Fitters in railway depots work for hours with their arms raised in front of them, and their shoulders tire. Their employer wants a passive arm-support exoskeleton, worn on the hips, that carries part of the weight of each arm and its tool.

The shoulders and upper back must stay free for a harness. There is nowhere to charge anything. The arms must move freely in front and to the side, and the support should feel the same at every height. No single broken spring may drop an arm. When the wearer takes an arm out, the empty support must be able to stay down. The belt must open with one gloved hand. The depot services the device once a year with hand tools, in dusty surroundings.

| Target | Value |
|---|---|
| Lift on each arm | adjustable, from 30 N or less to 80 N |
| Evenness of lift | within a fifth of the level value over the whole travel |
| Proof load on each arm | 160 N downward |
| Elbow travel, up and down | 350 mm or more |
| Elbow travel, fore and aft | 250 mm or more |
| Elbow bend | straight to 110° |
| Hip girth, one size | 850 to 1,000 mm |
| Forearm girth / upper arm girth | 260 to 300 mm / 280 to 350 mm |
| Arm height setting on the hip | 75 mm or more |
| Width with the elbows forward | 800 mm or less |
| Mass | 6.5 kg or less |
| Temperature | −10 to +50 °C |
| Volume | 60 a year |
| Cost to make | €2,500 or less |

The designer's answer:

**1. What a raised elbow does to the hips**

The load acts beside the elbow. At full stretch it lies 100 + 76 + 110 + 26 + 247 = 559 mm from the hip hinge. 80 N there give 45 N m, or about 54 N m with the arm's own weight, and the proof load gives about 100 N m. Both arms forward put 160 N some 0.49 m ahead of the belt's middle, which tips the belt with 79 N m.

**2. A belt that can't tip forward**

Two nylon hip shells carry the arms. Closed boxes on them lead the load round to a 5 mm aluminium bridge behind, which rises to a lumbar pad. The pad presses 194 mm above the belt's lower front edge. With some 9 N m more from each arm's own weight it takes (79 + 18) / 0.194 = 500 N, or 42 kPa over 150 x 80 mm. Whether wearers can bear that for hours is to be tested. Each shell slides 30 mm either way on the bridge. That changes the girth from 935 mm to anything between 815 and 1,055 mm.

**3. Two upright hinges beside each hip**

With one hinge, the arm would have to spin round whenever the elbow passed close above it, which is where a resting elbow hangs. Two hinges 100 mm apart avoid this. With the link straight out sideways, the pair measures about 650 mm over the outer housings. The cuffs reach farther out and decide the width (section 10).

Each hinge is a 12 mm pin of stainless 420 in two PTFE-lined bushes, 42 mm apart. At proof load they see 100 / 0.042 = 2,380 N, or 20 MPa, and the pin about 325 MPa. The joints only rock, and the depot is dusty, so dry bushes suit them better than greased ball bearings.

A carriage clamped on a 14 mm post sets the height over 89 mm.

**4. An upright that keeps its head level**

A 260 mm upright gives the fore-and-aft travel, and a forward link gives the height. A plain upright would tilt the link's spring anchor with it. At 25° forward and the link 45° up, the spring would then give 2.7 N m where 80 N need 9.9. So slim members 34 mm behind the upright make a parallelogram, and the head stays level.

**5. Springs made of rubber rings**

| Axis | Needed | Given by the spring |
|---|---|---|
| Lean, 45° back | 80 N x 184 mm + 2.4 N m for the arm = 17 N m | 19 N m |
| Lift, level | 80 N x 239 mm + 1.6 N m for the arm = 21 N m | 633 N x 36 mm = 23 N m |

A steel coil for the lift would have to store about 45 J, as much as the rings hold when fully drawn out. At 1.55 J/cm³ that is 0.23 kg, and one break would drop the arm. Sixteen natural-rubber rings weigh about 15 g, and a torn one takes away a sixteenth. The lean has twenty smaller rings.

Each pack hangs between a spool on two slotted steel straps and a far pin. A knob and an M5 screw move the anchor from 12 to 36 mm above the pivot, which sets the lift. Five engraved marks let the two arms be matched.

**6. Holding an empty arm down**

Two hardened pawls in the link drop into teeth on the lift straps. A spring engages them and a cable lifts them out, so a broken cable stops the link from rising. The lever on the spring cover moves 4.3 mm of wire, of which the pawls need 2.1. The sheath is 415 mm long and needs 395 at most.

**7. A cuff that lets the elbow bend**

One rigid trough would hold the elbow at a fixed angle. Instead a side bar rocks beside the elbow, with a forearm trough hinged 85 mm ahead of the tilt axis and an upper-arm rest 50 mm behind it. Their travels, 50° and 80°, add up to 130° of bend. The troughs have radii of 50 and 55 mm, 5 mm pads, and straps that double back on hook tape.

**8. Making 60 a year without moulds**

There are 19 different nylon pieces. At about €3,000 a mould they would add some €950 to each set in the first year, against an aim of €2,500. All are therefore sintered from PA12 powder.

- Upright plates, link plates, slim members and the bridge: laser-cut from 5 mm aluminium. Bearing seats are cut small and reamed in a jig.
- Brackets, carriages, hip links, tip blocks and lugs: milled aluminium, 7075 for the brackets and hip links. One hip link, turned over, serves both sides.
- Pins, axles and spacers: turned stainless steel, except the upright spacers and spools, which are aluminium.
- Spring straps and pawls: laser-cut stainless sheet.
- Bought: bushes, thrust bearings, buckles, clamp levers, ring packs, buffers, cable adjusters, inserts and screws.

**9. Order of assembly**

1. Press the bushes, axles and stop pins, and set the inserts.
2. Fit anchor, bearing, screw and knob to the head and base. Build each ring pack on its straps with the far pin close to the spool.
3. Draw the pin out with a puller and close the link plates round the head.
4. Join base and head with the slim members. Draw out the lean's pin in the same way, then add the upright plates and the cover.
5. Press the hinge pins through base, hip link and carriage, and fit the cuff.
6. Screw the shells to the bridge, and the lower lugs and posts to the shells. Slide each arm onto its post and screw on the upper lug.
7. Add belt, liner and straps, then set the cables.

For service, the puller lets the rings off the same way, and every pack is renewed.

**10. Check against the brief**

- Lift: 80 N isn't shown yet. The sum gives about 83 to 91 N at the strongest setting from 50° down to 60° up, and 25 N level at the weakest. The 83 N leave little room for scatter in the rubber, or for its slackening over a year, so the pack needs more rings, and this is to be tested.
- Evenness: met by calculation at the strongest setting but not shown at the weakest, with the link stopped at 60°. In 10° more of rise the lift would grow by a third, and by more at the weakest setting, so a step on the head's tower meets the link's buffer there. The strongest setting keeps to 83 to 91 N, around 89 N level. The weakest gives 2.32 N m at 60°, less 0.43 for the arm: 1.89 N m / 64 mm = 29.5 N, against 25.2 N level. That is 17% more, close to the fifth allowed, and leaves out friction and the rubber's hysteresis. So it is to be measured, and the step must stop the link sooner if they take it past a fifth.
- Proof load: to be tested. The hip pin's 325 MPa is the highest stress worked out.
- Elbow height: 247 x (sin 75° + sin 35°) = 380 mm with the link stopped at 60°, met with the upright near vertical or forward. Missed with it fully back, where the link lands on the cover's pad and leaves about 250 mm. 350 mm would need the link 42° down there, almost along the upright, so the buyer is to be asked whether an elbow drawn right back needs it.
- Fore and aft: met, 260 x (sin 25° + sin 45°) = 294 mm.
- Elbow bend: met, 130°. Past 110° a thick elbow touches the yoke's foot.
- Hip girth: met, 815 to 1,055 mm.
- Arm girths: the straps are laid out for 230 to 340 and 250 to 400 mm; to be tested on wearers.
- Height setting: met, 89 mm.
- Width: met, at about 700 mm, with the hip links sideways and the arms turned 10° inward, toward the shoulders. Missed with the arms straight forward from there, where the cuffs' outer screws stand about 825 mm apart. Swung 45° forward, the links bring that to 825 − 2 x 100 x (1 − cos 45°) = 766 mm. But they run free, so each link must become 13 mm shorter, or its cuff that much slimmer, to end the miss.
- Mass: 5.9 kg by a count piece by piece, against 6.5 kg. The strap buckle and its cable have yet to be added; to be weighed.
- Temperature: to be tested, above all the rubber in the cold.
- Shoulders free, no power: met. The belt's highest part, the lumbar pad, ends 180 mm above its middle, and only rubber and springs drive the arms.
- Arms free in front and to the side: met, the two hip hinges swing through 120° and 180°.
- Yearly service with hand tools: the ring packs come off with keys and a puller; to be tested, as is the effect of dust. That the rings last a year isn't shown either, and needs an endurance test.
- One broken spring: met, a sixteenth or a twentieth of the pull is lost.
- Empty arm held down: met for the lift, in steps of one tooth. Near level that is about 6° of link at the strongest setting and 19° at the weakest, and more toward both ends of the travel. The lean has no lock, so the upright must first come to vertical.
- One-handed opening: two side-release buckles; to be tested with gloves.
- Volume: no process needs a mould or die, which suits 60 a year; the hours for each set have to be worked out.
- Cost: not costed. Printing without moulds, laser-cut plates and shared pieces serve it, but prices must be gathered and added up before release.

Still open:

- An unlocked empty arm can fly up with an estimated 34 J. Its buffer takes about 4.5 J, so the link may bend. The arm must be locked before its straps are opened. So that this can't be forgotten, the elbow rest's strap must close with a buckle instead of hook tape, whose tongue holds the pawls out in place of the lever and lets them drop in as it is opened. Its force and cable run have to be worked out, and the catch tested.
- The shell's rib has only 3.5 mm of nylon beside its top screws. Its stress at proof load has to be calculated, and the rib made higher if that is too much.

Not yet in the model that follows:

- the strap buckle that works the pawls, which holds up release
- more rings in the lift's packs
- hip links 13 mm shorter, or cuffs that much slimmer

design.py (build123d, millimetres) builds the pieces and their assembly, and ends with product, the parts list, where each made piece names the folder of its shop programs. Its other words: bodies: what moves as one, the first standing still; joins: how the copies of a body hold; cables: drawn only; order: each copy with the way it comes from, and how far; show: about six seconds of the product at work; stands: false if it is held, hung or bolted down; mounted: what a wall, door or bench holds; carries: the load of its use; yearly: how many are made in a year; spec: the ratings, loads, sizes and flows of such a product; tools: tool points with their payload; tolerances: datums, sizes and fits that matter, by piece. Part 1 of 3:

FILE: design.py
"""Passive arm-support exoskeleton: a hip belt with two spring-balanced arms.

The wearer faces -y; +x is the wearer's left. In each arm X points forward, Y up and Z to the wearer's right.
"""

import math
from functools import cache

from build123d import *


LEFT, RIGHT = 1, -1
SIDES = {LEFT: "left", RIGHT: "right"}

# ---- Belt. Its plan is two half circles and two flats; heights count from its middle.
BELT_FLAT = 42
SHELL_R, SHELL_WALL = 135, 5
SHELL_FRONT, SHELL_BACK = -50, 85  # degrees round the hip
SHELL_EDGE = [(-130, 62, 0), (10, 62, 150), (95, 85, 150), (160, 85, 0), (160, -48, 0), (128, -52, 60), (78, -96, 70),
              (-50, -100, 50), (-82, -62, 25), (-130, -62, 0)]  # y, z, corner radius
BAND_LOW, BAND_HIGH, BAND_T, BAND_GAP = -54, 62, 3, 4
BAND_BACK, BAND_LAP, BAND_JOG = 36, 60, (6, 28, 30)  # where each half ends behind; the right one steps out (from, to, radius) and laps the left
LINER_FRONT = -82  # degrees round the hip; the right liner ends early, so that the left half can slide 60 in under the right
LINER_T, LINER_HOLE, NUT_HOLE = 10, 14.5, 6.8
WEBBING_W, WEBBING_T, LAYER_GAP = 25, 1.5, 0.5  # 25 mm webbing
BAND_SCREWS = [(-37, 45), (-37, -21)]  # degrees round the hip, height
STRAP_SCREWS = {"upper": (4, 25), "lower": (-42, -43)}
STRAP_END, STRAP_HOLE = 5.5, 5.2  # degrees of strap beyond its screw; the screw's hole
STRAP_RETURN = -53  # degrees round the hip at which the sewn ends and the lower strap's spare length end
BUCKLE_AT, BUCKLE_L, BUCKLE_W, BUCKLE_T, BUCKLE_BAR = (40, -138.5), 64, 32, 10, 4
SOCKET_BAR, LADDER_BARS = (28, 5), [(-18, 5), (-29, 7)]  # along the buckle, and out from its back
TAIL_X, TAIL_FOLD = -11, 2.25  # the upper strap's spare length turns down over a fold of this mean radius
BELT_Z = 172.7
# The girth is 935 as it stands. Each shell slides 30 in or out on the bridge, and the straps follow: 815 to 1055, and 1110 on the straps alone.
BRIDGE_Y, BRIDGE_L, BRIDGE_H, BRIDGE_T, BRIDGE_TRAVEL = 146, 270, 64, 5, 30
BRIDGE_X, BRIDGE_Z = (65, 95), (-20, 20)
BOX_EDGE = [(172, 40, 0), (171, 78, 60), (152, 118, 60), (112, BRIDGE_Y, 20), (54, BRIDGE_Y, 2), (54, 100, 0)]
BOX_H, BOX_WALL, BOX_ROOM_FROM, BOX_VENTS = 80, 3, (104, 68), [(44, 148), (58, 149)]  # the powder's ways out: degrees round the hip, radius
LUMBAR_Z, LUMBAR_NECK, LUMBAR_HEAD, LUMBAR_WINDOW, LUMBAR_PAD = 140, (40, 30), (144, 74), (34, 44), (150, 80, 20)

# ---- Hip post, carriage and hip link
POST_ANGLE, POST_PAD, POST_STAND, POST_D = 18, 142, 13, 14
POST_LOW, POST_HIGH, POST_SEAT = -82, 59, 3
LUG_W, LUG_T, LUG_SCREW = 21, 12, (6.5, 7)
RIB_CREST = 3  # the shell's rib goes on above the upper lug, round the heads of its screws
A1_OFFSET, A1_ANGLE, CARRIAGE_ANGLE = 25, -30, 5
COLLAR_R, CARRIAGE_WEB, EAR_W, EAR_L, SLIT, CLAMP_Y, CLAMP_Z = 11, 12, 18, 20, 1.6, 13, 40
CLAMP_THREAD, CLAMP_HOLE, CLAMP_STUD = 5, 5.5, 16
HEEL = (POST_STAND - 0.6, 20)  # slides along the shell's rib, so that the carriage can't turn on the post
SEAM_Z, SEAM_W, SEAM_DEPTH = 27, 0.8, 0.4  # a fine line round the carriage
HOUSING_R, HOUSING_H, HINGE_GAP = 11, 52, 0.6
HIP_LINK, HIP_LINK_W, HIP_LINK_T, HIP_LINK_TOP = 100, 22, 12, 24  # the last above the housings' foot
HIP_BEND = (64, 13)  # cranked round the rear pivot of the base
FORK = (HIP_LINK_TOP - HIP_LINK_T - HINGE_GAP, HIP_LINK_T + 2 * HINGE_GAP)  # the slot for the hip link: its foot and its width
FORK_FLOOR, FORK_SWEEP, FORK_DEPTH = COLLAR_R + 0.4, 45, 23  # in the carriage: radius, degrees each way; in the base: depth
# At full reach 80 N and the arm's own weight tilt the hip hinge with 54 N m, and 160 N with 100 N m.
# That is 11 and 20 MPa on bushes that bear 140, and 180 and 330 MPa in the pin.
HINGE_BUSH, THRUST_WASHER = (12, 14, 10), (12.2, 20, 0.5)  # bore, outside, length
PIN_HEAD, PIN_FLOAT = (16, 1.5), 0.3
STOP_PIN, STOP_PAD, STOP_EAR = (6, 18), (12, 6), 5.3
A1_STOP_R, A2_STOP_R = 20, 21

# ---- Linkage. From the middle out: bracket, spring straps, link plates and slim members, upright plates.
BRACKET_T, PLATE_T, STRAP_T = 14, 5, 2
STRAP_Z, MIDDLE_Z, OUTER_Z = 7.25, 11.5, 17
# The upright's foot is the hardest pressed pivot: 24 MPa on its bushes at 80 N, and 37 at 160 N.
BUSH = (8, 10, 15, 1, 5.5)  # bore, outside, flange, its thickness, length
AXLE_D, AXLE_STEP, AXLE_COLLAR, AXLE_FLAT = 12, 11, 14, 6.2
SWIVEL_BACK, BASE_DROP = 76, 21.5  # A2 behind A3; the housing's foot below A3
HOUSING_ROUND, HOUSING_BEVEL = 10, HOUSING_R - BRACKET_T / 2
UPRIGHT, SHORT_SIDE = 260, 34
HEAD_STEP = 26  # A4 lies this far before and below the top of the upright
LINK = 280
LOBE_R, SLIM_LOBE_R, SLIM_W = 12, 11, 9.5
SLIM_BENDS = [(7, 140), (-4, 195)]
SLIM_TIES, TIE_LOBE_R = [(1.5, 30), (-1.5, 237)], 6.5  # a buffer on the lower tie ends the upright's travel
UPRIGHT_EDGE = [(-6, 0, 0), (10, 0, 0), (10, 50, 200), (15, 142, 120), (12, 170, 60), (2, 204, 60), (4, 260, 0), (-8, 256, 0),
                (-37, 227, 8), (-37, 190, 60), (-25, 143, 40), (-25, 129, 4), (-6, 133, 5), (-4, 60, 200)]
UPRIGHT_WINDOWS = [[(-19, 137, 2), (5, 143, 2), (-28, 178, 2)], [(-27, 187, 2.5), (4, 153, 2), (-5, 178, 8), (-7, 210, 2)],
                   [(-31, 193, 2), (-7, 221, 2), (-7, 245, 2), (-31, 223, 2)]]
UPRIGHT_SPACER = (5.5, 167)
LINK_EDGE = [(-12, 0, 0), (-3, -12, 0), (39, -24, 7), (54, -7.5, 20), (104, -12, 30), (122, -25, 12), (158, -25, 12), (172, -15, 12),
             (250, -26, 100), (287, -29.5, 4), (287, -12.5, 4), (214, -9.5, 30), (186, 2, 15), (169, 24.5, 7), (147, 24.5, 8), (133, 12, 12),
             (54, 26.5, 100), (-6, 24.5, 8)]
LINK_WINDOW = [(15, 14, 3), (15, 3, 3), (38, 2.5, 15), (53, -1.5, 30), (108, -6, 2), (108, 0, 2)]
LINK_HOLES = [(0, 18.5, 5.5), (26, 19, 5), (58, 16, 4), (90, 11, 4), (117, 0, 4)]  # x, y, diameter
LINK_RELIEF = (77, 8, 12)  # clears the upright's top pivot while the buffer gives: up to this lift, radius, blend
LINK_SPACERS = [(127, -18), (143, -18)]
SPACER_D, SPIGOT = 8, (6, 2.3)
BUFFER, LIFT_BUFFER = (12, 13), (20, 13)
LINK_STOP_AT = (39, -22)  # the lift buffer's radius and angle in the link, clear of the rings at the weakest setting
TIP_X, TIP_TOP, TIP_SCREWS, TIP_THREAD = (250, 298.5), -9, [(256, -18), (267, -18.5)], 4

# ---- Ranges of the axes
HEIGHTS = (POST_LOW, POST_HIGH - HOUSING_H)
A1_RANGE = (-45, 75)  # the hip link, behind straight sideways
A2_RANGE = (30, 210)  # between the hip link and the arm's plane
A3_RANGE = (-25, 45)  # backward
A4_RANGE = (-50, 60)  # above level; higher up the lift would grow by a third
SWIVEL_RANGE, TILT_RANGE = (-45, 45), (-30, 25)
TROUGH_RANGE = {"cradle": (0, 50), "rest": (-80, 0)}  # to the side bar; the elbow bends by their difference, from straight to 130 degrees
LEVER_SWING, PAWL_SWING = 42, 14  # the lever pays out 4.3 of wire: 2.1 for the pawl, the rest as slack

# ---- Springs. Each is a pack of rubber rings round a spool and a far pin, so that a ring that tears takes only its own share away.
# A pack pulls with 2 x its slack section x 0.6 MPa x (s - 1 / s^2) at a stretch s, which stays between 1.97 and 3.46:
# 410 to 810 N for the lift, 470 to 750 N for the lean. The moment is pull x anchor x pin / their distance x the sine of the angle between them.
# The cuff's hinges pass on no moment, so the load acts on its tilt axis, 247 from A4 and 15 degrees above the link; hence the lift tower leans forward.
# Less the arm's own weight, both anchors at 36 carry 80 to 90 N from 50 degrees down to 60 up, and 25 N at 12; each tick is 15 N.
RINGS, RUBBER_MODULUS = {"lift": (16, 21, 4), "lean": (20, 13, 3.5)}, 0.6  # how many, bore and cord when slack; MPa
SPRING_PIN, TOWER_TILT = {"lift": 140, "lean": 120}, {"lift": 12, "lean": 0}
ANCHOR_RANGE, TICK_PITCH, TICK_X, TICK = (12, 36), 6, (-8, -6.5), (1.5, 0.3)  # the ticks' width and depth
TOWER_R, TOWER_TOP = 9.5, 43  # half width, top
ADJUSTER_L, ADJUSTER_TIP = {"lift": 90, "lean": 70}, 51
THRUST_BEARING = (5, 12, 4)  # F5-12M: bore, outside, height
TOWER_FOOT = {kind: ADJUSTER_TIP + THRUST_BEARING[2] - length for kind, length in ADJUSTER_L.items()}
SLIDER_D, TRUNNION_D, KNOB, KNOB_HUB = 9, 5, (22, 11), (15, 4)
SHANK, SPOOL_D, PACK_T, PACK_W = 54, 12, 6, 11  # the packs' mean thickness, and their width on the far pin
PIN_SEAT, PIN_FLANGE = {"lift": 8, "lean": 12}, (27, 1)  # the far pins' flanges keep the rings off the straps and pawls
CHEEK_R, CHEEK_BLEND = 12.5, 5  # the straps widen round the spool, and keep the rings on it
STRAP_H, STRAP_EYE, SLOT_END = 8, 5, {"lift": 165, "lean": 114}
TEETH, TOOTH_PITCH, TOOTH_H, FIRST_TOOTH = 16, 4, 2.4, 104.5
COVER_EDGE = [(-7, 18, 3), (9, 18, 3), (12, 42, 20), (29, 68, 12), (29, 110, 20), (20, 136, 6), (-7, 136, 3)]
COVER_ROOM = [(-9, 10, 0), (32, 10, 0), (32, 59, 0), (22.5, 59, 0), (25.5, 70, 0), (25.5, 90, 0), (22, 94, 0), (22, 112, 10), (17.5, 133, 0),
              (13, 133, 0), (13, 140, 0), (-9, 140, 0)]
COVER_FRONT, COVER_SCREWS, COVER_HOLE = 29, [(2.5, 40), (4, 95)], 3.4
FOLD_PAD, FOLD_PAD_Y = (32, 18, 3), 98  # the link lands on it when the arm folds with the upright far back
GUARD_SCREW = (13.5, 35)

# ---- Lock-out. A spring presses the pawl into the teeth; the wire only pulls, and lifts it out. It stands unlocked.
LEVER_AT, LEVER_Z, LEVER_ARM, LEVER_L, LEVER_T, LEVER_W = (20.5, 90), 22.5, 6, 25, 5, 7  # on the cover's side toward the wearer
LEVER_STOP, NIPPLE_HOLE = (16, 5), 3.2  # the stop's distance and diameter
DETENT_R, DETENT_HOLE, PLUNGER, PLUNGER_BALL = 9, 3.5, (6, 7), 5
PAWL_AT, PAWL_T, WIRE_SLOPE, PAWL_WIRE, PAWL_LUG = (165, 17.5), 4, -22, 8.6, (-2.5, 3)  # the wire passes under the pivot, through a lug
PAWL_SPRING = dict(wire=0.6, outer=5, active_coils=10, free_length=22, fitted_length=14.5)  # 7 N when locked, 10 N when lifted
SADDLE_X, SADDLE_L, SADDLE_EYE = 106, 14, 10.5
GUIDE_X, GUIDE_Z, HEAD_TOP = -71, 20, 36
SHEATH_D, WIRE_D = 4, 1.5

# ---- Cuff. Sizes along Z count outward from the middle of the arm.
# The side bar rocks on the yoke, and a trough hinges on each of its ends, below the middle of the limb.
# So the elbow bends freely between them, and up to 120 degrees neither trough slips more than 9 along the arm.
CUFF_BUSH = (12, 14, 20, 1, 7)  # 80 N press their nylon seats with 9 MPa at most
TIP_T, FOOT_T, PIN_HUB, HUB_HEAD = 14, 12, 20, (22, 2)
SWIVEL_STOP, SWIVEL_STOP_R, SWIVEL_STOP_H, GROOVE_PLAY = (4, 16), 14.5, 5.5, 0.4
TILT_AT, YOKE_W, YOKE_T, YOKE_FOOT_R, YOKE_BOSS_R, YOKE_BEND = (-42, 73), 33, 19, 20, 19, 42
BAR_Z, BAR_T, BAR_LOW, TONGUE_R = 59, 16, -17, 12
BAR_SLEEVE, BAR_RIBS = (22, 44, 15, 2), (15, 5.5, 4)  # the tongue's sleeve: from, to, top, how proud; its ribs: first, pitch, how many
YOKE_Z = BAR_Z + BAR_T + CUFF_BUSH[3]
TILT_STOP_Z, TILT_STOP_REACH, TILT_STOP_LOW = 67, 24, -32  # a wedge on the yoke, under the bar
TROUGHS = {"cradle": "Forearm cradle", "rest": "Elbow rest"}
HINGE_X, LIMB_UP = {"cradle": 85, "rest": -50}, 37
ARM_R, TROUGH_WALL, PAD_T, PAD_W = {"cradle": 50, "rest": 55}, (5, 8), 5, 34
PAD_X, PAD_WRAP = {"cradle": 5.5, "rest": -1}, 132
TROUGH_EDGE = {"cradle": [(24, -30, 0), (24, 32.5, 4), (-13, 32.5, 4), (-13, -30, 0)],
               "rest": [(17, -30, 0), (17, 19, 6), (-6, 31.5, 6), (-48, 31.5, 4), (-48, 12, 15), (-19, -17, 10), (-19, -30, 0)]}
EAR_Z, FORK_PLAY, SLEEVE_SEAT = 82, 0.2, 54
EARS = {"cradle": [(22, 5.5, 2, 36, 32, 10), (56, 5.5, 1, 39, 41, 13), (EAR_Z, 4, 0, 30, 31, 12)],
        "rest": [(24, -1, 0, 34, 32, 12), (56, -2, -1, 37, 36, 16), (EAR_Z, -1, -1, 33, 33, 15.5)]}  # z, x, y, length, height, corner radius
# Each arm strap is sewn round the trough's outer bar and doubles back round the inner one: for forearms of 230 to 340, and upper arms of 250 to 400.
STRAP_X, STRAP_BAR_AT, STRAP_BAR, STRAP_NOTCH = {"cradle": 5.5, "rest": -29}, 80, 6, (27, 7.5)
ARCH_R, ARCH_TOP = 48, {"cradle": 35, "rest": 41}
SEWN_TO, FREE_END, CLOSURE = 95, {"cradle": 55, "rest": 37}, 60  # degrees round the arch
CORD_D, CORD_SEAT, CORD_FOOT, CORD_ANGLE = 3, 5, (15.5, 70), 40  # an elastic cord from the cradle's inner side to the yoke's foot

POSE = {LEFT: dict(height=-69.5, a1=41, a2=40, lean=5, lift=-3, swivel=17, tilt=16, cradle=38, rest=-66, anchor=dict(lean=28, lift=28)),
        RIGHT: dict(height=-36.5, a1=-16, a2=67, lean=5, lift=-8.5, swivel=2, tilt=16, cradle=40, rest=-66, anchor=dict(lean=35, lift=35))}

ON_FLOOR = (Align.CENTER, Align.CENTER, Align.MIN)
HANGING = (Align.CENTER, Align.CENTER, Align.MAX)
PITCH = {3: 0.5, 4: 0.7, 5: 0.8, 6: 1}
PRESS, PIN_PRESS, BUSH_PLAY = 0.03, 0.02, 0.04  # interference of axles and bushes, and of small pins; play in a bush
JOURNAL_FIT = 0.025  # comes off a shaft that runs in an ISO 3547 bush (f7)
BOND, LEAD_IN = 0.3, 0.4  # a bonded seat's gap, a seat's chamfer


def polar(r, angle):
    return r * math.cos(math.radians(angle)), r * math.sin(math.radians(angle))


def swung(point, angle):
    """A point or a corner (x, y, radius), turned about the origin."""
    (c, s), (x, y) = polar(1, angle), point[:2]
    return (c * x - s * y, s * x + c * y, *point[2:])


def angle_of(a, b, c):
    """The angle between the sides a and b of a triangle."""
    return math.degrees(math.acos((a * a + b * b - c * c) / (2 * a * b)))


HINGE_SEAT, STOP_SEAT, SWIVEL_SEAT = HINGE_BUSH[0] - PRESS, STOP_PIN[0] - PIN_PRESS, SWIVEL_STOP[0] - PIN_PRESS

# Where the buffers stand so that they meet their faces at the ends of the ranges
TIE_FORE, TIE_AFT = (swung(SLIM_TIES[0], lean) for lean in A3_RANGE)
NOTCH_FRONT, NOTCH_REAR, NOTCH_FLOOR = TIE_FORE[0] - SHORT_SIDE + BUFFER[0] / 2, TIE_AFT[0] - SHORT_SIDE - BUFFER[0] / 2, TIE_AFT[1] - BUFFER[0] / 2 - 1
LINK_STOP = polar(*LINK_STOP_AT)
LOW_STOP, HIGH_STOP = (swung(LINK_STOP, lift + TOWER_TILT["lift"]) for lift in A4_RANGE)  # along the tower
CHIN_SLOPE, BROW = math.radians(15), HIGH_STOP[0] - LIFT_BUFFER[0] / 2  # the brow is the tower's step that ends the rise
CHIN = [(LOW_STOP[0] - LIFT_BUFFER[0] / 2 / math.cos(CHIN_SLOPE) + (y - LOW_STOP[1]) * math.tan(CHIN_SLOPE), y) for y in (TOWER_FOOT["lift"], -20)]
TO_POST = 180 + A1_ANGLE + CARRIAGE_ANGLE
A1_SHY = angle_of(A1_STOP_R, A1_OFFSET, COLLAR_R + STOP_PAD[0] / 2)
A2_SHY = math.degrees(math.asin((BRACKET_T + STOP_PAD[0]) / 2 / A2_STOP_R))
HIP_STOPS = [polar(A1_STOP_R, TO_POST - A1_RANGE[1] - A1_SHY), polar(A1_STOP_R, TO_POST - A1_RANGE[0] + A1_SHY),
             *[(HIP_LINK + x, y) for x, y in (polar(A2_STOP_R, 180 + A2_RANGE[0] - A2_SHY), polar(A2_STOP_R, 180 + A2_RANGE[1] + A2_SHY))]]
HEAD_PIVOTS = [(0, 0), (-HEAD_STEP, HEAD_STEP), (-HEAD_STEP - SHORT_SIDE, HEAD_STEP)]
BASE_PIVOTS = [(0, 0), (-SHORT_SIDE, 0)]
LINK_SEATS = [LINK_STOP, (SPRING_PIN["lift"], 0), PAWL_AT, *LINK_SPACERS]
UPRIGHT_SEATS = [(0, SPRING_PIN["lean"]), UPRIGHT_SPACER]
SADDLE_FOOT, SADDLE_HEAD = LINK_EDGE[-3], LINK_EDGE[-2]
SADDLE_SLOPE = math.degrees(math.atan2(SADDLE_FOOT[1] - SADDLE_HEAD[1], SADDLE_FOOT[0] - SADDLE_HEAD[0]))
SADDLE = Pos(SADDLE_X, SADDLE_HEAD[1] + (SADDLE_X - SADDLE_HEAD[0]) * math.tan(math.radians(SADDLE_SLOPE))) * Rot(0, 0, SADDLE_SLOPE)
PAWL = Pos(*PAWL_AT) * Rot(0, 0, WIRE_SLOPE)
SPRING_SEAT = PAWL * Pos(PAWL_LUG[0] - PAWL_SPRING["fitted_length"], -PAWL_WIRE)

# A location turned so that its Z points along ...
UP, DOWN, FORWARD, BACK, FLIP = Rot(-90, 0, 0), Rot(90, 0, 0), Rot(0, 90, 0), Rot(0, -90, 0), Rot(180, 0, 0)


def on_hip(angle, r, z, side=LEFT):
    """A place on the belt, with Z pointing out of the hip."""
    x, y = polar(1, angle)
    return Plane((side * (BELT_FLAT + r * x), r * y, z), (0, 0, 1), (side * x, y, 0)).location


def both(z):
    """A place on each side of the arm's plane, with Z pointing away from it."""
    return [Pos(0, 0, z), Pos(0, 0, -z) * FLIP]


def layers(z, thickness):
    """The same flat piece on each side of the arm's plane."""
    return [Pos(0, 0, z), Pos(0, 0, -z - thickness)]


def outline(corners):
    """A face through corners (x, y, radius)."""
    points = [Vector(*c[:2]) for c in corners]
    ends, edges = [], []
    for k, p in enumerate(points):
        a, b = (points[k - 1] - p).normalized(), (points[(k + 1) % len(points)] - p).normalized()
        r, half = corners[k][2], math.radians(a.get_angle(b)) / 2
        ends.append((p + a * r / math.tan(half), p + (a + b).normalized() * (r / math.sin(half) - r), p + b * r / math.tan(half), r))
    for k, (start, middle, end, r) in enumerate(ends):
        edges.append(Edge.make_line(ends[k - 1][2], start))
        if r:
            edges.append(Edge.make_three_point_arc(start, middle, end))
    face = Face(Wire(edges))
    return face if face.normal_at().Z > 0 else -face


def sector(inner, outer, start, end):
    """A piece of a ring, from start to end in degrees."""
    angles = (start, (start + end) / 2, end)
    a, b = ([Vector(*polar(r, t)) for t in angles] for r in (inner, outer))
    return Face(Wire([Edge.make_line(a[0], b[0]), Edge.make_three_point_arc(*b), Edge.make_line(b[2], a[2]), Edge.make_three_point_arc(*a[::-1])]))


def slot(start, end, width, mode=Mode.ADD):
    """Draws a slot between two centres."""
    a, b = Vector(start), Vector(end)
    with Locations((a + b) / 2):
        SlotCenterToCenter((b - a).length, width, math.degrees(math.atan2(b.Y - a.Y, b.X - a.X)), mode=mode)


def on_circle(centre, radius, angle):
    """An end of a route that lies on a circle."""
    x, y = polar(radius, angle)
    return centre[0] + x, centre[1] + y, 0


def runs_of(route):
    """The straights of a strip's middle line, each as start, end and direction.
    route: its two ends, and between them the circles (x, y, radius) that it goes round, clockwise where the radius is negative."""
    runs = []
    for (ax, ay, ar), (bx, by, br) in zip(route, route[1:]):
        sine = round((br - ar) / math.hypot(bx - ax, by - ay), 12)
        along = Vector(*polar(1, math.degrees(math.atan2(by - ay, bx - ax) - math.asin(sine))))
        left = Vector(-along.Y, along.X)
        runs.append((Vector(ax, ay) - left * ar, Vector(bx, by) - left * br, along))
    return runs


def laid(route, thickness):
    """The section of a strip that is laid along a route."""
    sides = [[(start + Vector(-along.Y, along.X) * half, end + Vector(-along.Y, along.X) * half, along) for start, end, along in runs_of(route)]
             for half in (-thickness / 2, thickness / 2)]
    edges = [Edge.make_line(sides[0][0][0], sides[1][0][0]), Edge.make_line(sides[0][-1][1], sides[1][-1][1])]
    for runs in sides:
        edges += [Edge.make_line(start, end) for start, end, _ in runs if (end - start).length > 0.001]
        edges += [Edge.make_tangent_arc(end, along, following[0]) for (_, end, along), following in zip(runs, runs[1:])]
    face = Face(Wire(edges))
    return face if face.normal_at().Z > 0 else -face


def looped(first, second):
    """The face inside a band round two circles (x, y, radius)."""
    (a, b, out), (c, d, back) = runs_of([first, second, first])
    return Face(Wire([Edge.make_line(a, b), Edge.make_tangent_arc(b, out, c), Edge.make_line(c, d), Edge.make_tangent_arc(d, back, a)]))


def round_inside(radius):
    """Rounds the inside corners of the current sketch."""
    offset(amount=radius)
    offset(amount=-radius)


def corners_on(centre, radius):
    """The corners of the current sketch that lie on a circle."""
    return vertices().filter_by(lambda v: abs(v.distance_to(centre) - radius) < 0.001)


def tap_depths(d, depth):
    """Core diameter, and depth of the drill's full diameter, for a blind thread."""
    return round(d - PITCH[d], 1), depth + 2.5 * PITCH[d]


def blind(d, depth):
    """Cuts a drilled hole with its point, down from the current locations."""
    Cylinder(d / 2, depth, align=HANGING, mode=Mode.SUBTRACT)
    with Locations(Pos(0, 0, -depth) * FLIP):
        Cone(d / 2, 0, d / 2 / math.tan(math.radians(70)), align=ON_FLOOR, mode=Mode.SUBTRACT)


def tapped(d, depth):
    """Cuts a blind tapped hole, down from the current locations."""
    Cylinder(d / 2, depth, align=HANGING, mode=Mode.SUBTRACT)
    blind(*tap_depths(d, depth))


def pocket(d, depth):
    Cylinder(d / 2, depth, align=HANGING, mode=Mode.SUBTRACT)


def lead_in(d, *places):
    """Chamfers the mouths of seats; at each place Z points out of the piece."""
    with Locations([place * FLIP for place in places]):
        Cone(d / 2 + LEAD_IN, d / 2 - LEAD_IN, 2 * LEAD_IN, align=ON_FLOOR, mode=Mode.SUBTRACT)


def turned(steps, start, edge=0.3):
    """The half section (radius, z) of a shaft of steps (diameter, length), with a lead-in at each outside edge."""
    points, z = [], start
    for k, (d, length) in enumerate(steps):
        r, before, after = d / 2, steps[k - 1][0] if k else 0, steps[k + 1][0] if k + 1 < len(steps) else 0
        points += [(r - edge, z), (r, z + edge)] if d > before else [(r, z)]
        z += length
        points += [(r, z - edge), (r - edge, z)] if d > after else [(r, z)]
    return points


def shaft(profile):
    """Revolves a half section about Z."""
    revolve(Plane.XZ * outline([(0, profile[0][1], 0), *[(r, z, 0) for r, z in profile], (0, profile[-1][1], 0)]), Axis.Z)


def handed(part, side, built=LEFT, about=Plane.YZ):
    """The piece as built, or its mirror image for the other side."""
    if side == built:
        return part
    with BuildPart() as other:
        add(part)
        mirror(about=about, mode=Mode.REPLACE)
    return other.part


# ================================================================ Belt
def shell_holes():
    return [*BAND_SCREWS, *STRAP_SCREWS.values()]


def lug_places(side=LEFT):
    """Each lug: origin on the post's axis at the seat's face, X outward, Z away from the post."""
    x, y = polar(1, POST_ANGLE)
    r = POST_PAD + POST_STAND
    return [Plane((side * (BELT_FLAT + r * x), r * y, z), (side * x, y, 0), (0, 0, way)).location for z, way in ((POST_LOW, -1), (POST_HIGH, 1))]


def lug_screws(side=LEFT):
    return [lug * Pos(SHELL_R - POST_PAD - POST_STAND + 0.5, y, LUG_SCREW[1]) * BACK for lug in lug_places(side) for y in (-LUG_SCREW[0], LUG_SCREW[0])]


@cache
def make_hip_shell(side=LEFT):
    if side == RIGHT:
        return handed(make_hip_shell(), side)
    with BuildPart() as shell:
        with BuildSketch(Plane.XY.offset(-110)):
            with Locations((BELT_FLAT, 0)):
                add(sector(SHELL_R, SHELL_R + SHELL_WALL, SHELL_FRONT, SHELL_BACK))
        extrude(amount=220)
        extrude(Plane.YZ * outline(SHELL_EDGE), amount=200, dir=(1, 0, 0), mode=Mode.INTERSECT)
        across = [e for e in shell.edges() if e.length < 2 * SHELL_WALL]
        fillet(across, 12)
        fillet([e for e in shell.edges() if abs(math.hypot((e @ 0.5).X - BELT_FLAT, (e @ 0.5).Y) - SHELL_R - SHELL_WALL) < 0.01], 2)
        with BuildSketch(Plane.XY.offset(POST_LOW - LUG_T)):  # the rib that carries the post
            with Locations(Pos(BELT_FLAT, 0) * Rot(0, 0, POST_ANGLE)):
                add(outline([(SHELL_R - 2, -19, 0), (POST_PAD, -13, 4), (POST_PAD, 13, 4), (SHELL_R - 2, 19, 0)]))
            with Locations((BELT_FLAT, 0)):
                Circle(SHELL_R, mode=Mode.SUBTRACT)
        extrude(amount=POST_HIGH - POST_LOW + 2 * LUG_T + RIB_CREST)
        with BuildSketch():  # a closed box takes the post's moment round to the bridge
            add(outline(BOX_EDGE))
            with Locations((BELT_FLAT, 0)):
                Circle(SHELL_R + 1, mode=Mode.SUBTRACT)
        extrude(amount=BOX_H / 2, both=True)
        with BuildSketch():
            add(outline(BOX_EDGE))
            offset(amount=-BOX_WALL)
            with Locations((BELT_FLAT, 0)):
                Circle(SHELL_R + SHELL_WALL, mode=Mode.SUBTRACT)
            with Locations(BOX_ROOM_FROM):
                Rectangle(SHELL_R, SHELL_R, align=(Align.MIN, Align.MIN), mode=Mode.INTERSECT)
        extrude(amount=BOX_H / 2 - BOX_WALL, both=True, mode=Mode.SUBTRACT)
        with Locations([on_circle((BELT_FLAT, 0), r, angle) for angle, r in BOX_VENTS]):
            Hole(4, BOX_H)
        with Locations([Pos(x, BRIDGE_Y, z) * UP for x in BRIDGE_X for z in BRIDGE_Z]):
            pocket(6, 9.5)
        with Locations([on_hip(angle, SHELL_R + SHELL_WALL + 1, z) for angle, z in shell_holes()]):
            pocket(NUT_HOLE, SHELL_WALL + 2)
        with Locations(lug_screws()):
            CounterSinkHole(2.25, 4.5, 10, 90)
    return shell.part


def on_side(route, side):
    """A route of the left hip, or its mirror image."""
    return [(side * x, y, side * r) for x, y, r in route]


def band_route(side):
    r, (start, end, bend) = SHELL_R - BAND_T / 2, BAND_JOG
    outer = r + BAND_T + LAYER_GAP
    front = [(BAND_GAP / 2, -r, 0)] if side == LEFT else [(-BAND_GAP / 2 - BAND_LAP, -outer, 0), (start, bend - outer, bend), (end, -r - bend, -bend)]
    return on_side([*front, (BELT_FLAT, 0, r), (BAND_BACK, r, 0)], side)


def liner_route(side):
    r = SHELL_R - BAND_T - LINER_T / 2
    front = (BAND_GAP / 2, -r, 0) if side == LEFT else on_circle((BELT_FLAT, 0), r, LINER_FRONT)
    return on_side([front, (BELT_FLAT, 0, r), (BAND_BACK, r, 0)], side)


def belt_half(route, thickness, hole, side):
    """From the front round one hip; the halves leave a channel for the spine."""
    with BuildPart() as half:
        extrude(Pos(0, 0, BAND_LOW) * laid(route, thickness), amount=BAND_HIGH - BAND_LOW)
        with Locations([on_hip(angle, SHELL_R + 1, z, side) for angle, z in shell_holes()]):
            pocket(hole, BAND_T + LINER_T + 2)
    return half.part


def make_belt_band(side=LEFT):
    return belt_half(band_route(side), BAND_T, NUT_HOLE, side)


def make_belt_liner(side=LEFT):
    return belt_half(liner_route(side), LINER_T, LINER_HOLE, side)


STRAP_R = SHELL_R + SHELL_WALL + WEBBING_T / 2
RETURN_R = STRAP_R + WEBBING_T + LAYER_GAP
FOLD_X = TAIL_X + math.pi * TAIL_FOLD / math.sqrt(2)  # where the middle of the strap enters the fold
TAIL_END = BELT_Z + STRAP_SCREWS["upper"][1]  # below the middle of the strap


def belt_strap_route(which, side):
    """From its screw to the buckle and back. A left strap is sewn round the socket's bar; a right one runs through the plug's ladder lock."""
    hip, wrap = (BELT_FLAT, 0), (BUCKLE_BAR + WEBBING_T) / 2
    bar = lambda along, out, way: (BUCKLE_AT[0] + along, BUCKLE_AT[1] - out, way * wrap)
    start = on_side([on_circle(hip, STRAP_R, STRAP_SCREWS[which][0] + STRAP_END), (*hip, -STRAP_R)], side)
    back = on_side([(*hip, RETURN_R), on_circle(hip, RETURN_R, STRAP_RETURN)], side)
    if side == LEFT:
        return [*start, bar(*SOCKET_BAR, 1), *back]
    return [*start, bar(*LADDER_BARS[0], -1), bar(*LADDER_BARS[1], 1), *(back if which == "lower" else [(FOLD_X - WEBBING_W / 2, -RETURN_R, 0)])]


def make_belt_strap(which, side=LEFT):
    with BuildPart() as strap:
        extrude(laid(belt_strap_route(which, side), WEBBING_T), amount=WEBBING_W / 2, both=True)
        with Locations(on_hip(STRAP_SCREWS[which][0], STRAP_R + 2, 0, side)):
            pocket(STRAP_HOLE, 4)
        if (which, side) == ("upper", RIGHT):  # the tail
            w, drop = WEBBING_W / 2, FOLD_X - TAIL_X
            corner = outline([(FOLD_X - w - 1, -w - 1, 0), (FOLD_X + w + 1, w + 1, 0), (FOLD_X - w - 1, w + 1, 0)])
            extrude(Plane.XZ.offset(RETURN_R) * corner, amount=WEBBING_T / 2 + LAYER_GAP / 2, both=True, mode=Mode.SUBTRACT)
            fold = Plane((FOLD_X, -RETURN_R - TAIL_FOLD, 0), (0, 1, 0), (-1, 0, -1)).location
            with BuildSketch(Plane(fold * Plane.XZ.location * Pos(TAIL_FOLD, 0))):
                Rectangle(WEBBING_T, WEBBING_W * math.sqrt(2))
            sweep(path=fold * Edge.make_helix(2 * math.pi * TAIL_FOLD, math.pi * TAIL_FOLD, TAIL_FOLD, lefthand=True), is_frenet=True)
            tail = outline([(TAIL_X - w, -drop - w, 0), (TAIL_X - w, -TAIL_END, 0), (TAIL_X + w, -TAIL_END, 0), (TAIL_X + w, w - drop, 0)])
            extrude(Plane.XZ.offset(RETURN_R + 2 * TAIL_FOLD) * tail, amount=WEBBING_T / 2, both=True)
    return strap.part


def make_buckle(plug):
    """The socket, or the plug with its ladder lock, of a side-release buckle for 25 mm webbing; its back lies on z = 0."""
    part, bars = -6, LADDER_BARS if plug else [SOCKET_BAR]
    with BuildPart() as buckle:
        with BuildSketch():
            RectangleRounded(BUCKLE_L, BUCKLE_W, 2)
            with Locations((part, 0)):
                Rectangle(BUCKLE_L, 2 * BUCKLE_W, align=(Align.MAX if plug else Align.MIN, Align.CENTER), mode=Mode.INTERSECT)
            with Locations((8, -BUCKLE_W / 2 - 3), (8, BUCKLE_W / 2 + 3)):
                Circle(8, mode=Mode.SUBTRACT)
        extrude(amount=BUCKLE_T)
        chamfer(buckle.edges().group_by(Axis.Z)[-1], 1)
        with Locations((part, 0, BUCKLE_T / 2)):
            Box(20, BUCKLE_W - 12, 5, align=(Align.MIN, Align.CENTER, Align.CENTER), mode=Mode.ADD if plug else Mode.SUBTRACT)
        with Locations((bars[0][0] + (6 if plug else -6), 0)):
            Box(BUCKLE_L, WEBBING_W + 1, BUCKLE_T, align=(Align.MAX if plug else Align.MIN, Align.CENTER, Align.MIN), mode=Mode.SUBTRACT)
        with Locations([Pos(x, 0, z) * UP for x, z in bars]):
            Cylinder(BUCKLE_BAR / 2, WEBBING_W + 3)
    return buckle.part


def make_rear_bridge():
    """Ties the shells, and rises to the lumbar pad, which resists the forward tipping of the belt. Y up, Z backward"""
    (root, neck), (width, height) = LUMBAR_NECK, LUMBAR_HEAD
    half = [(BRIDGE_L / 2, -BRIDGE_H / 2, 10), (BRIDGE_L / 2, BRIDGE_H / 2, 10), (root, BRIDGE_H / 2, 15), (neck, LUMBAR_Z - height / 2, 10),
            (width / 2, LUMBAR_Z - height / 2, 12), (width / 2, LUMBAR_Z + height / 2, 12)]
    with BuildPart() as bridge:
        with BuildSketch():
            add(outline([*half, *[(-x, y, r) for x, y, r in half[::-1]]]))
            with Locations([(side * sum(BRIDGE_X) / 2, z) for side in SIDES for z in BRIDGE_Z]):
                SlotCenterToCenter(BRIDGE_X[1] - BRIDGE_X[0] + 2 * BRIDGE_TRAVEL, 5.5, mode=Mode.SUBTRACT)
            with Locations([(side * (width / 2 - LUMBAR_WINDOW[0] / 2 - 12), LUMBAR_Z) for side in SIDES]):
                RectangleRounded(*LUMBAR_WINDOW, 8, mode=Mode.SUBTRACT)
        extrude(amount=BRIDGE_T)
    return bridge.part


def flat_pad(width, height, thickness, corner):
    with BuildPart() as pad:
        with BuildSketch():
            RectangleRounded(width, height, corner)
        extrude(amount=thickness)
    return pad.part


def make_lumbar_pad():
    return flat_pad(*LUMBAR_PAD, 14)


# ================================================================ Hip post and vertical hinges
POST = turned([(POST_D - 0.06, POST_HIGH - POST_LOW + 2 * POST_SEAT)], POST_LOW - POST_SEAT, 0.5)
POST_THREAD = (6, 13)
PIN_JOURNAL, PIN_RAMP = HINGE_BUSH[0] - JOURNAL_FIT, 1
PIN_LAND = (HOUSING_H - sum(FORK), HOUSING_H - FORK[0])  # between its journals the pin has its full size, for the hip link: from, to
PLAIN_PIN = turned([PIN_HEAD, (PIN_JOURNAL, HOUSING_H)], -PIN_HEAD[1], 0.4)
HINGE_PIN = [*PLAIN_PIN[:-2], (PIN_JOURNAL / 2, PIN_LAND[0] - PIN_RAMP), *[(HINGE_BUSH[0] / 2, z) for z in PIN_LAND],
             (PIN_JOURNAL / 2, PIN_LAND[1] + PIN_RAMP), *PLAIN_PIN[-2:]]


def tapped_shaft(profile, thread, both=True):
    with BuildPart() as piece:
        shaft(profile)
        with Locations([Pos(0, 0, profile[-1][1]), Pos(0, 0, profile[0][1]) * FLIP][:1 + both]):
            tapped(*thread)
    return piece.part


def make_hip_post():
    return tapped_shaft(POST, POST_THREAD)


def make_hinge_pin():
    """Pressed through the hip link from above, until its head all but meets the housing."""
    with BuildPart() as pin:
        shaft(HINGE_PIN)
    return pin.part


LUG_THREAD, LUG_SINK = (4, 10.5), (6.6, 13.5)  # the countersink takes an ISO 10642 M6


def make_post_lug():
    with BuildPart() as lug:
        with BuildSketch():
            Circle(LUG_W / 2)
            Rectangle(POST_STAND, LUG_W, align=(Align.MAX, Align.CENTER))
        extrude(amount=LUG_T)
        with Locations(FLIP):
            pocket(POST_D, POST_SEAT)
        lead_in(POST_D, FLIP)
        with Locations((0, 0, LUG_T)):
            CounterSinkHole(LUG_SINK[0] / 2, LUG_SINK[1] / 2, LUG_T, 90)
        with Locations([Pos(-POST_STAND, y, LUG_SCREW[1]) * BACK for y in (-LUG_SCREW[0], LUG_SCREW[0])]):
            tapped(*LUG_THREAD)
    return lug.part


def carriage_plan():
    with BuildSketch() as plan:
        Circle(COLLAR_R)
        with Locations(polar(A1_OFFSET, A1_ANGLE)):
            Circle(HOUSING_R)
        Rectangle(A1_OFFSET, CARRIAGE_WEB, rotation=A1_ANGLE, align=(Align.MIN, Align.CENTER))
        add(outline([(-EAR_W / 2, 0, 0), (EAR_W / 2, 0, 0), (EAR_W / 2, EAR_L, 2), (-EAR_W / 2, EAR_L, 2)]))
        with Locations(Rot(0, 0, POST_ANGLE - CARRIAGE_ANGLE)):
            add(outline([(0, -HEEL[1] / 2, 0), (0, HEEL[1] / 2, 0), (-HEEL[0], HEEL[1] / 2, 1), (-HEEL[0], -HEEL[1] / 2, 1)]))
        round_inside(5.2)
    return plan.sketch


def seam_floor():
    return carriage_plan().wire().offset_2d(-SEAM_DEPTH)


@cache
def make_carriage(side=LEFT):
    """Origin on the post. A slit collar clamps it there; the fork beside it holds a bush above the hip link and one below."""
    if side == RIGHT:
        return handed(make_carriage(), side)
    with BuildPart() as carriage:
        extrude(carriage_plan(), amount=HOUSING_H)
        Hole(POST_D / 2)
        with Locations(polar(A1_OFFSET, A1_ANGLE)):
            Hole(HINGE_BUSH[1] / 2)
        lead_in(HINGE_BUSH[1], *[Pos(*polar(A1_OFFSET, A1_ANGLE), HOUSING_H / 2) * face for face in both(HOUSING_H / 2)])
        with BuildSketch(Plane.XY.offset(SEAM_Z)):
            add(carriage_plan())
            add(Face(seam_floor()), mode=Mode.SUBTRACT)
        extrude(amount=SEAM_W, mode=Mode.SUBTRACT)
        lead_in(POST_D, FLIP)
        extrude(Pos(0, 0, FORK[0]) * sector(FORK_FLOOR, 2 * A1_OFFSET, A1_ANGLE - FORK_SWEEP, A1_ANGLE + FORK_SWEEP), amount=FORK[1], dir=(0, 0, 1), mode=Mode.SUBTRACT)
        with Locations(Pos(EAR_W / 2, CLAMP_Y, CLAMP_Z) * FORWARD):
            pocket(CLAMP_THREAD, EAR_W + 1)
            pocket(CLAMP_HOLE, EAR_W / 2)
        Box(SLIT, EAR_L, HOUSING_H, align=(Align.CENTER, Align.MIN, Align.MIN), mode=Mode.SUBTRACT)
    return carriage.part


def make_hip_link():
    """Built for the left side; turned over it serves the right."""
    with BuildPart() as link:
        with BuildSketch():
            for end in ((0, 0), (HIP_LINK, 0)):
                slot(end, HIP_BEND, HIP_LINK_W)
            for k, stop in enumerate(HIP_STOPS):
                slot((k // 2 * HIP_LINK, 0), stop, 2 * STOP_EAR)
            round_inside(4.2)
        extrude(amount=-HIP_LINK_T)
        with Locations((0, 0), (HIP_LINK, 0)):
            Hole(HINGE_SEAT / 2)
        lead_in(HINGE_SEAT, *[Pos(x, 0, -HIP_LINK_T / 2) * face for x in (0, HIP_LINK) for face in both(HIP_LINK_T / 2)])
        with Locations(HIP_STOPS):
            Hole(STOP_SEAT / 2)
    return link.part


# ================================================================ Brackets and their axles
ADJUSTER_D, ADJUSTER_HOLE, AXLE_HOLE = 5, 5.3, 6
GUIDE_THREAD, GUARD_THREAD = (3, 6), 3
ANCHOR_SLOT = SLIDER_D + 0.1


def on_tower(kind, *point):
    return swung(point, -TOWER_TILT[kind])


def ticks(kind):
    """The ends of each tick of the scale that an anchor is set by."""
    return [[on_tower(kind, x, y) for x in TICK_X] for y in range(ANCHOR_RANGE[0], ANCHOR_RANGE[1] + 1, TICK_PITCH)]


def tower(pivots, kind):
    """Cuts what both brackets have: the seats of the axles, the anchor's slot with its scale, and the way of the adjusting screw."""
    with Locations(pivots):
        Hole(AXLE_D / 2)
    lead_in(AXLE_D, *[Pos(*pivot, BRACKET_T / 2) for pivot in pivots])
    with BuildSketch() as guide:
        slot(*[on_tower(kind, 0, y) for y in ANCHOR_RANGE], ANCHOR_SLOT)
    extrude(guide.sketch, amount=BRACKET_T, both=True, mode=Mode.SUBTRACT)
    with BuildSketch() as marks:
        for ends in ticks(kind):
            slot(*ends, TICK[0])
    for place in layers(BRACKET_T / 2 - TICK[1], TICK[1]):
        extrude(place * marks.sketch, amount=TICK[1], mode=Mode.SUBTRACT)
    with Locations(Rot(0, 0, -TOWER_TILT[kind]) * UP):
        Hole(ADJUSTER_HOLE / 2)


BASE_REAR, BASE_TOP, HOUSING_FRONT = -SWIVEL_BACK - HOUSING_R, HOUSING_H - BASE_DROP, -SWIVEL_BACK + HOUSING_R - 1.5
BASE_EDGE = [(TOWER_R, TOWER_TOP, 4), (NOTCH_FRONT, TOWER_TOP, 6), (NOTCH_FRONT, NOTCH_FLOOR, 5.5), (NOTCH_REAR, NOTCH_FLOOR, 5.5), (NOTCH_REAR, BASE_TOP, 1),
             (BASE_REAR, BASE_TOP, 0), (BASE_REAR, -BASE_DROP, 0), (-50, -BASE_DROP, 30), (-20, TOWER_FOOT["lean"], 30), (TOWER_R, TOWER_FOOT["lean"], 2)]
BASE_FORK = (*[(x, FORK[0] + FORK[1] / 2 - BASE_DROP) for x in (BASE_REAR - 7, FORK_DEPTH - SWIVEL_BACK)], FORK[1])
TOWER_ROOT = (HEAD_TOP - on_tower("lift", -TOWER_R, 0)[1]) / math.cos(math.radians(TOWER_TILT["lift"]))
HEAD_EDGE = [(GUIDE_X - 5, HEAD_TOP, 1), (GUIDE_X - 5, 22, 6), (GUIDE_X + 5, 15, 8), (-30, 15, 20),
             *[on_tower("lift", *corner) for corner in ((-TOWER_R, -6, 12), (-TOWER_R, TOWER_FOOT["lift"], 2), (*CHIN[0], 0.5), (*CHIN[1], 4),
                                                        (TOWER_R, -10, 5.5), (TOWER_R, 16, 5.5), (BROW, 23, 2), (BROW, 36, 2),
                                                        (TOWER_R, TOWER_TOP, 4), (-TOWER_R, TOWER_TOP, 2), (-TOWER_R, TOWER_ROOT, 5.5))]]


def make_base_bracket():
    half = [(TOWER_R + 1, BRACKET_T / 2, 0), (HOUSING_FRONT, BRACKET_T / 2, 0), (HOUSING_FRONT - HOUSING_BEVEL, HOUSING_R, 0), (BASE_REAR, HOUSING_R, HOUSING_ROUND)]
    with BuildPart() as base:
        extrude(outline(BASE_EDGE), amount=HOUSING_R + 1, both=True)
        extrude(Plane.XZ * outline([*half, *[(x, -z, r) for x, z, r in half[::-1]]]), amount=TOWER_TOP + 1, both=True, mode=Mode.INTERSECT)
        ends = [Pos(-SWIVEL_BACK, -BASE_DROP) * DOWN, Pos(-SWIVEL_BACK, BASE_TOP) * UP]
        with Locations(ends[0]):
            Hole(HINGE_BUSH[1] / 2)
        lead_in(HINGE_BUSH[1], *ends)
        with Locations(Pos(TOWER_R, GUARD_SCREW[1]) * FORWARD):
            pocket(GUARD_THREAD, TOWER_R)
        with BuildSketch():
            slot(*BASE_FORK)
        extrude(amount=HOUSING_R + 1, both=True, mode=Mode.SUBTRACT)
        tower(BASE_PIVOTS, "lean")
    return base.part


def make_head_bracket():
    with BuildPart() as head:
        extrude(outline(HEAD_EDGE), amount=BRACKET_T / 2, both=True)
        tower(HEAD_PIVOTS, "lift")
        with Locations(Pos(GUIDE_X, HEAD_TOP) * UP):
            tapped(*GUIDE_THREAD)
    return head.part


AXLE_THREAD, AXLE_PLAY = (5, 11.5), 0.1


def axle_profile(inner, screwed=True):
    """inner: where the plates begin. The collar stops the axle on the bracket's face. A screwed one stands just proud of the plates."""
    shoulder, end = inner - BUSH[3] - AXLE_PLAY, inner + PLATE_T + (0.2 if screwed else -0.2)
    journal, step = (BUSH[0] - JOURNAL_FIT, end - shoulder), shoulder - BRACKET_T / 2
    return turned([journal, (AXLE_COLLAR, step), (AXLE_D + PRESS, BRACKET_T), (AXLE_STEP, step), journal], -end)


def make_axle(inner, screwed=True, crossed=False):
    with BuildPart() as axle:
        if screwed:
            add(tapped_shaft(axle_profile(inner), AXLE_THREAD))
        else:
            shaft(axle_profile(inner, screwed))
        if crossed:  # the adjusting screw passes through; the press tool holds the flat square to the tower, which it need be within 5 degrees only
            with Locations(UP):
                Hole(AXLE_HOLE / 2)
            with Locations((0, AXLE_FLAT)):
                Box(AXLE_COLLAR, AXLE_COLLAR, 2 * inner, align=(Align.CENTER, Align.MIN, Align.CENTER), mode=Mode.SUBTRACT)
    return axle.part


def make_base_axle():
    return make_axle(OUTER_Z, crossed=True)


def make_head_axle():
    return make_axle(OUTER_Z)


def make_short_axle():
    return make_axle(MIDDLE_Z)


def make_lift_axle():
    return make_axle(MIDDLE_Z, screwed=False, crossed=True)


# ================================================================ Plates and spacers
SADDLE_THREAD = (3, 6)
CSK = (4.5, 9)  # ISO 10642 M4: hole and countersink


def make_upright_plate():
    with BuildPart() as plate:
        with BuildSketch():
            add(outline(UPRIGHT_EDGE))
            with Locations((0, 0), (0, UPRIGHT)):
                Circle(LOBE_R)
            with Locations((0, SPRING_PIN["lean"])):
                Circle(7)
            round_inside(4)
            for window in UPRIGHT_WINDOWS:
                add(outline(window), mode=Mode.SUBTRACT)
        extrude(amount=PLATE_T)
        with Locations((0, 0), (0, UPRIGHT)):
            Hole(BUSH[1] / 2)
        lead_in(BUSH[1], *[Pos(0, y, PLATE_T / 2) * face for y in (0, UPRIGHT) for face in both(PLATE_T / 2)])
        with Locations(UPRIGHT_SEATS):
            Hole(SPIGOT[0] / 2)
        with Locations(COVER_SCREWS):
            Hole(COVER_HOLE / 2)
    return plate.part

@cache
def make_slim_member(side=RIGHT):
    """The ties' screws are countersunk, so that they pass behind the upright's plates."""
    if side == LEFT:
        return handed(make_slim_member(), side, RIGHT, Plane.XY)
    path = [(0, 0), *SLIM_BENDS, (0, UPRIGHT)]
    radii = [0, 120, 120, 0]
    with BuildPart() as member:
        with BuildSketch():
            add(outline([*[(x + SLIM_W / 2, y, r) for (x, y), r in zip(path, radii)], *[(x - SLIM_W / 2, y, r) for (x, y), r in zip(path, radii)][::-1]]))
            with Locations(path[0], path[-1]):
                Circle(SLIM_LOBE_R)
            with Locations(SLIM_TIES):
                Circle(TIE_LOBE_R)
            round_inside(12)
        extrude(amount=PLATE_T)
        with Locations(path[0], path[-1]):
            Hole(BUSH[1] / 2)
        lead_in(BUSH[1], *[Pos(0, y) * FLIP for y in (0, UPRIGHT)])
        with Locations([(*p, PLATE_T) for p in SLIM_TIES]):
            CounterSinkHole(SPIGOT[0] / 2, CSK[1] / 2, PLATE_T, 90)
    return member.part


@cache
def make_link_plate(side=RIGHT):
    """The screws are countersunk, so that the link folds in between the upright's plates."""
    if side == LEFT:
        return handed(make_link_plate(), side, RIGHT, Plane.XY)
    lift, relief, blend = LINK_RELIEF
    pivot = Vector(swung(HEAD_PIVOTS[1], -lift))
    with BuildPart() as plate:
        with BuildSketch():
            add(outline(LINK_EDGE))
            Circle(LOBE_R)
            with Locations(pivot):
                Circle(relief, mode=Mode.SUBTRACT)
            fillet(corners_on(pivot, relief), blend)
            add(outline(LINK_WINDOW), mode=Mode.SUBTRACT)
        extrude(amount=PLATE_T)
        Hole(BUSH[1] / 2)
        lead_in(BUSH[1], FLIP)
        for x, y, d in LINK_HOLES:
            with Locations((x, y)):
                Hole(d / 2)
        with Locations([(*p, PLATE_T) for p in LINK_SEATS]):
            CounterSinkHole(SPIGOT[0] / 2, CSK[1] / 2, PLATE_T, 90)
        with Locations([(*p, PLATE_T) for p in TIP_SCREWS]):
            CounterSinkHole(CSK[0] / 2, CSK[1] / 2, PLATE_T, 90)
        with Locations(SADDLE * Pos(0, 0, PLATE_T / 2) * UP):
            tapped(*SADDLE_THREAD)
    return plate.part


SPACER_THREAD = (4, 10.5)


def spacer_profile(inner, spring=None):
    """A spacer between plates at +-inner. As the far pin of a spring it has a flanged seat for the rings, and bosses that space the straps."""
    spigot, shoulder = (SPIGOT[0] - 0.02, SPIGOT[1]), STRAP_Z - 0.1
    end = [(SPACER_D, inner - shoulder), (SPOOL_D, shoulder - PIN_FLANGE[1] - PACK_W / 2), PIN_FLANGE]
    body = [*end, (PIN_SEAT[spring], PACK_W), *end[::-1]] if spring else [(SPACER_D, 2 * inner)]
    return turned([spigot, *body, spigot], -inner - SPIGOT[1])


def make_spacer(inner, spring=None):
    return tapped_shaft(spacer_profile(inner, spring), SPACER_THREAD)


def make_tip_block():
    """Origin on the cuff's swivel, Z up."""
    with BuildPart() as block:
        w, rear, front = MIDDLE_Z, TIP_X[0] - LINK, TIP_X[1] - LINK
        extrude(outline([(rear, -w, 1), (front, -w, 6), (front, w, 6), (rear, w, 1)]), amount=TIP_T, dir=(0, 0, -1))
        Hole(BUSH[1] / 2)
        lead_in(BUSH[1], Location(), Pos(0, 0, -TIP_T) * FLIP)
        with Locations((SWIVEL_STOP_R, 0)):
            Hole(SWIVEL_SEAT / 2)
        with Locations([Pos(x - LINK, 0, y - TIP_TOP) * UP for x, y in TIP_SCREWS]):
            Hole(TIP_THREAD / 2)
    return block.part


# ================================================================ Springs and their adjusters
TRUNNION = (TRUNNION_D - 0.05, STRAP_T + 0.4)
SLIDER = turned([TRUNNION, (SLIDER_D, 2 * STRAP_Z - 0.3), TRUNNION], 0.15 - STRAP_Z - TRUNNION[1])
SPOOL = turned([(SPOOL_D, 2 * STRAP_Z)], -STRAP_Z)
SPOOL_HOLE, SPOOL_THREAD = 3.1, (3, STRAP_Z + 0.5)


def spring_line(kind, side=LEFT):
    x, y = polar(SPRING_PIN[kind], POSE[side][kind] + TOWER_TILT[kind] + 90 * (kind == "lean"))
    y -= POSE[side]["anchor"][kind]
    return math.degrees(math.atan2(y, x)), math.hypot(x, y)


def make_anchor_slider():
    with BuildPart() as slider:
        shaft(SLIDER)
        with Locations(UP):
            Hole(ADJUSTER_D / 2)
    return slider.part


def make_spool():
    with BuildPart() as spool:
        shaft(SPOOL)
        Hole(SPOOL_THREAD[0] / 2)
    return spool.part


def make_spring_strap(kind):
    """Carries the near spool and guides itself on the far pin. The lift strap arches over its axle and has the lock-out's teeth.
    The slot lets the far pin come right up to the spool, where the rings go on and off over its flange by hand, one at a time.
    With both straps screwed on, a puller on the pin's necks draws it out to meet the plates; it lets the rings off the same way."""
    near, far, h, e = SHANK + (SPOOL_D + PIN_FLANGE[0]) / 2, SLOT_END[kind], STRAP_H, STRAP_EYE
    tail = far + h + 1
    if kind == "lift":
        faces = [FIRST_TOOTH + k * TOOTH_PITCH for k in range(TEETH)]
        teeth = [corner for x in faces[::-1] for corner in ((x, h, 0), (x, h + TOOTH_H, 0))]
        corners = [(0, -e, 0), (8, -1.2, 6), (20, -1.2, 20), (SHANK + 4, -h, 20), (tail, -h, 5), (tail, h, 2),
                   *teeth, (faces[0] - TOOTH_PITCH, h, 0), (8, h, 10), (0, e, 0)]
    else:
        corners = [(0, -e, 0), (SHANK, -e, 0), (SHANK, -h, 0), (tail, -h, 7.5), (tail, h, 7.5), (SHANK, h, 0), (SHANK, e, 0), (0, e, 0)]
    with BuildPart() as strap:
        with BuildSketch():
            add(outline(corners))
            Circle(e)
            with Locations((SHANK, 0)):
                Circle(CHEEK_R)
            fillet(corners_on((SHANK, 0, 0), CHEEK_R), CHEEK_BLEND)
            slot((near, 0), (far, 0), SPACER_D + 0.3, Mode.SUBTRACT)
        extrude(amount=STRAP_T)
        Hole(TRUNNION_D / 2)
        with Locations((SHANK, 0)):
            Hole(SPOOL_HOLE / 2)
    return strap.part


def pack(kind, distance):
    """Girth, pull and drawn-out section of a pack of rings, with its anchor at a distance from the far pin."""
    count, bore, cord = RINGS[kind]
    girth, section = 2 * (distance - SHANK) + math.pi * ((SPOOL_D + PIN_SEAT[kind]) / 2 + PACK_T), count * math.pi * cord ** 2 / 4
    stretch = girth / math.pi / (bore + cord)
    return girth, 2 * section * RUBBER_MODULUS * (stretch - stretch ** -2), section / stretch


def make_spring_ring(kind, side=LEFT):
    distance = spring_line(kind, side)[1]
    with BuildPart() as ring:
        with BuildSketch():
            for depth, mode in ((pack(kind, distance)[2] / PACK_W, Mode.ADD), (0, Mode.SUBTRACT)):
                add(looped((0, 0, SPOOL_D / 2 + depth), (distance - SHANK, 0, PIN_SEAT[kind] / 2 + depth)), mode=mode)
        extrude(amount=PACK_W / 2, both=True)
    return ring.part


def make_adjusting_knob():
    """A star, keyed on the hexagon of an ISO 4017 M5 head; over its thrust bearing the stiffest setting takes 0.35 N m."""
    with BuildPart() as knob:
        with BuildSketch(Plane.XY.offset(KNOB_HUB[1])):
            Circle(KNOB[0] / 2)
            with PolarLocations(KNOB[0] / 2 + 1, 6):
                Circle(4, mode=Mode.SUBTRACT)
            fillet(vertices(), 1)
        extrude(amount=KNOB[1] - KNOB_HUB[1])
        Cylinder(KNOB_HUB[0] / 2, KNOB_HUB[1], align=ON_FLOOR)
        with BuildSketch():
            RegularPolygon(4 + BOND / 2, 6, major_radius=False)
        extrude(amount=3.2, mode=Mode.SUBTRACT)
    return knob.part


CABLE_FOOT = (LEVER_AT[0] + polar(LEVER_ARM, LEVER_SWING / 2)[0], 106, 120)  # x; from, to. It stands beside the cover's top, in the lever's plane
CABLE_Z = LEVER_Z + LEVER_T / 2


@cache
def make_spring_cover(side=LEFT):
    if side == RIGHT:
        return handed(make_spring_cover(), side, LEFT, Plane.XY)
    x, low, high = CABLE_FOOT
    lever = Pos(*LEVER_AT, LEVER_Z)
    with BuildPart() as cover:
        extrude(outline(COVER_EDGE), amount=OUTER_Z, both=True)
        fillet(cover.edges().group_by(Axis.Z)[0] + cover.edges().group_by(Axis.Z)[-1], 2.5)
        with BuildSketch(Plane.XY.offset(MIDDLE_Z)):  # the lever's seat
            slot(LEVER_AT, (LEVER_AT[0], LEVER_AT[1] - LEVER_STOP[0]), 11.5)
        extrude(amount=LEVER_Z - MIDDLE_Z)
        with BuildSketch(Plane.XZ.offset(-high)):  # the cable's foot
            slot((x, CABLE_Z), (x - 6.5, OUTER_Z), 10)
        extrude(amount=high - low)
        extrude(outline(COVER_ROOM), amount=MIDDLE_Z, both=True, mode=Mode.SUBTRACT)
        with BuildSketch():
            slot((-20, SPRING_PIN["lean"]), (0, SPRING_PIN["lean"]), SPACER_D + 0.6)
        extrude(amount=OUTER_Z, both=True, mode=Mode.SUBTRACT)
        with Locations([Pos(*p) * face for p in COVER_SCREWS for face in both(OUTER_Z)]):
            pocket(4, 6)
        with Locations(Pos(x, high, CABLE_Z) * UP):
            pocket(6, high - low)
        with Locations(lever):
            pocket(5, 8)
            with Locations((0, -DETENT_R)):
                pocket(PLUNGER[0] + BOND, PLUNGER[1])
            with Locations((0, -LEVER_STOP[0])):
                Cylinder(LEVER_STOP[1] / 2, LEVER_T, align=ON_FLOOR)
    return cover.part


def make_fold_pad():
    return flat_pad(*FOLD_PAD, 2)
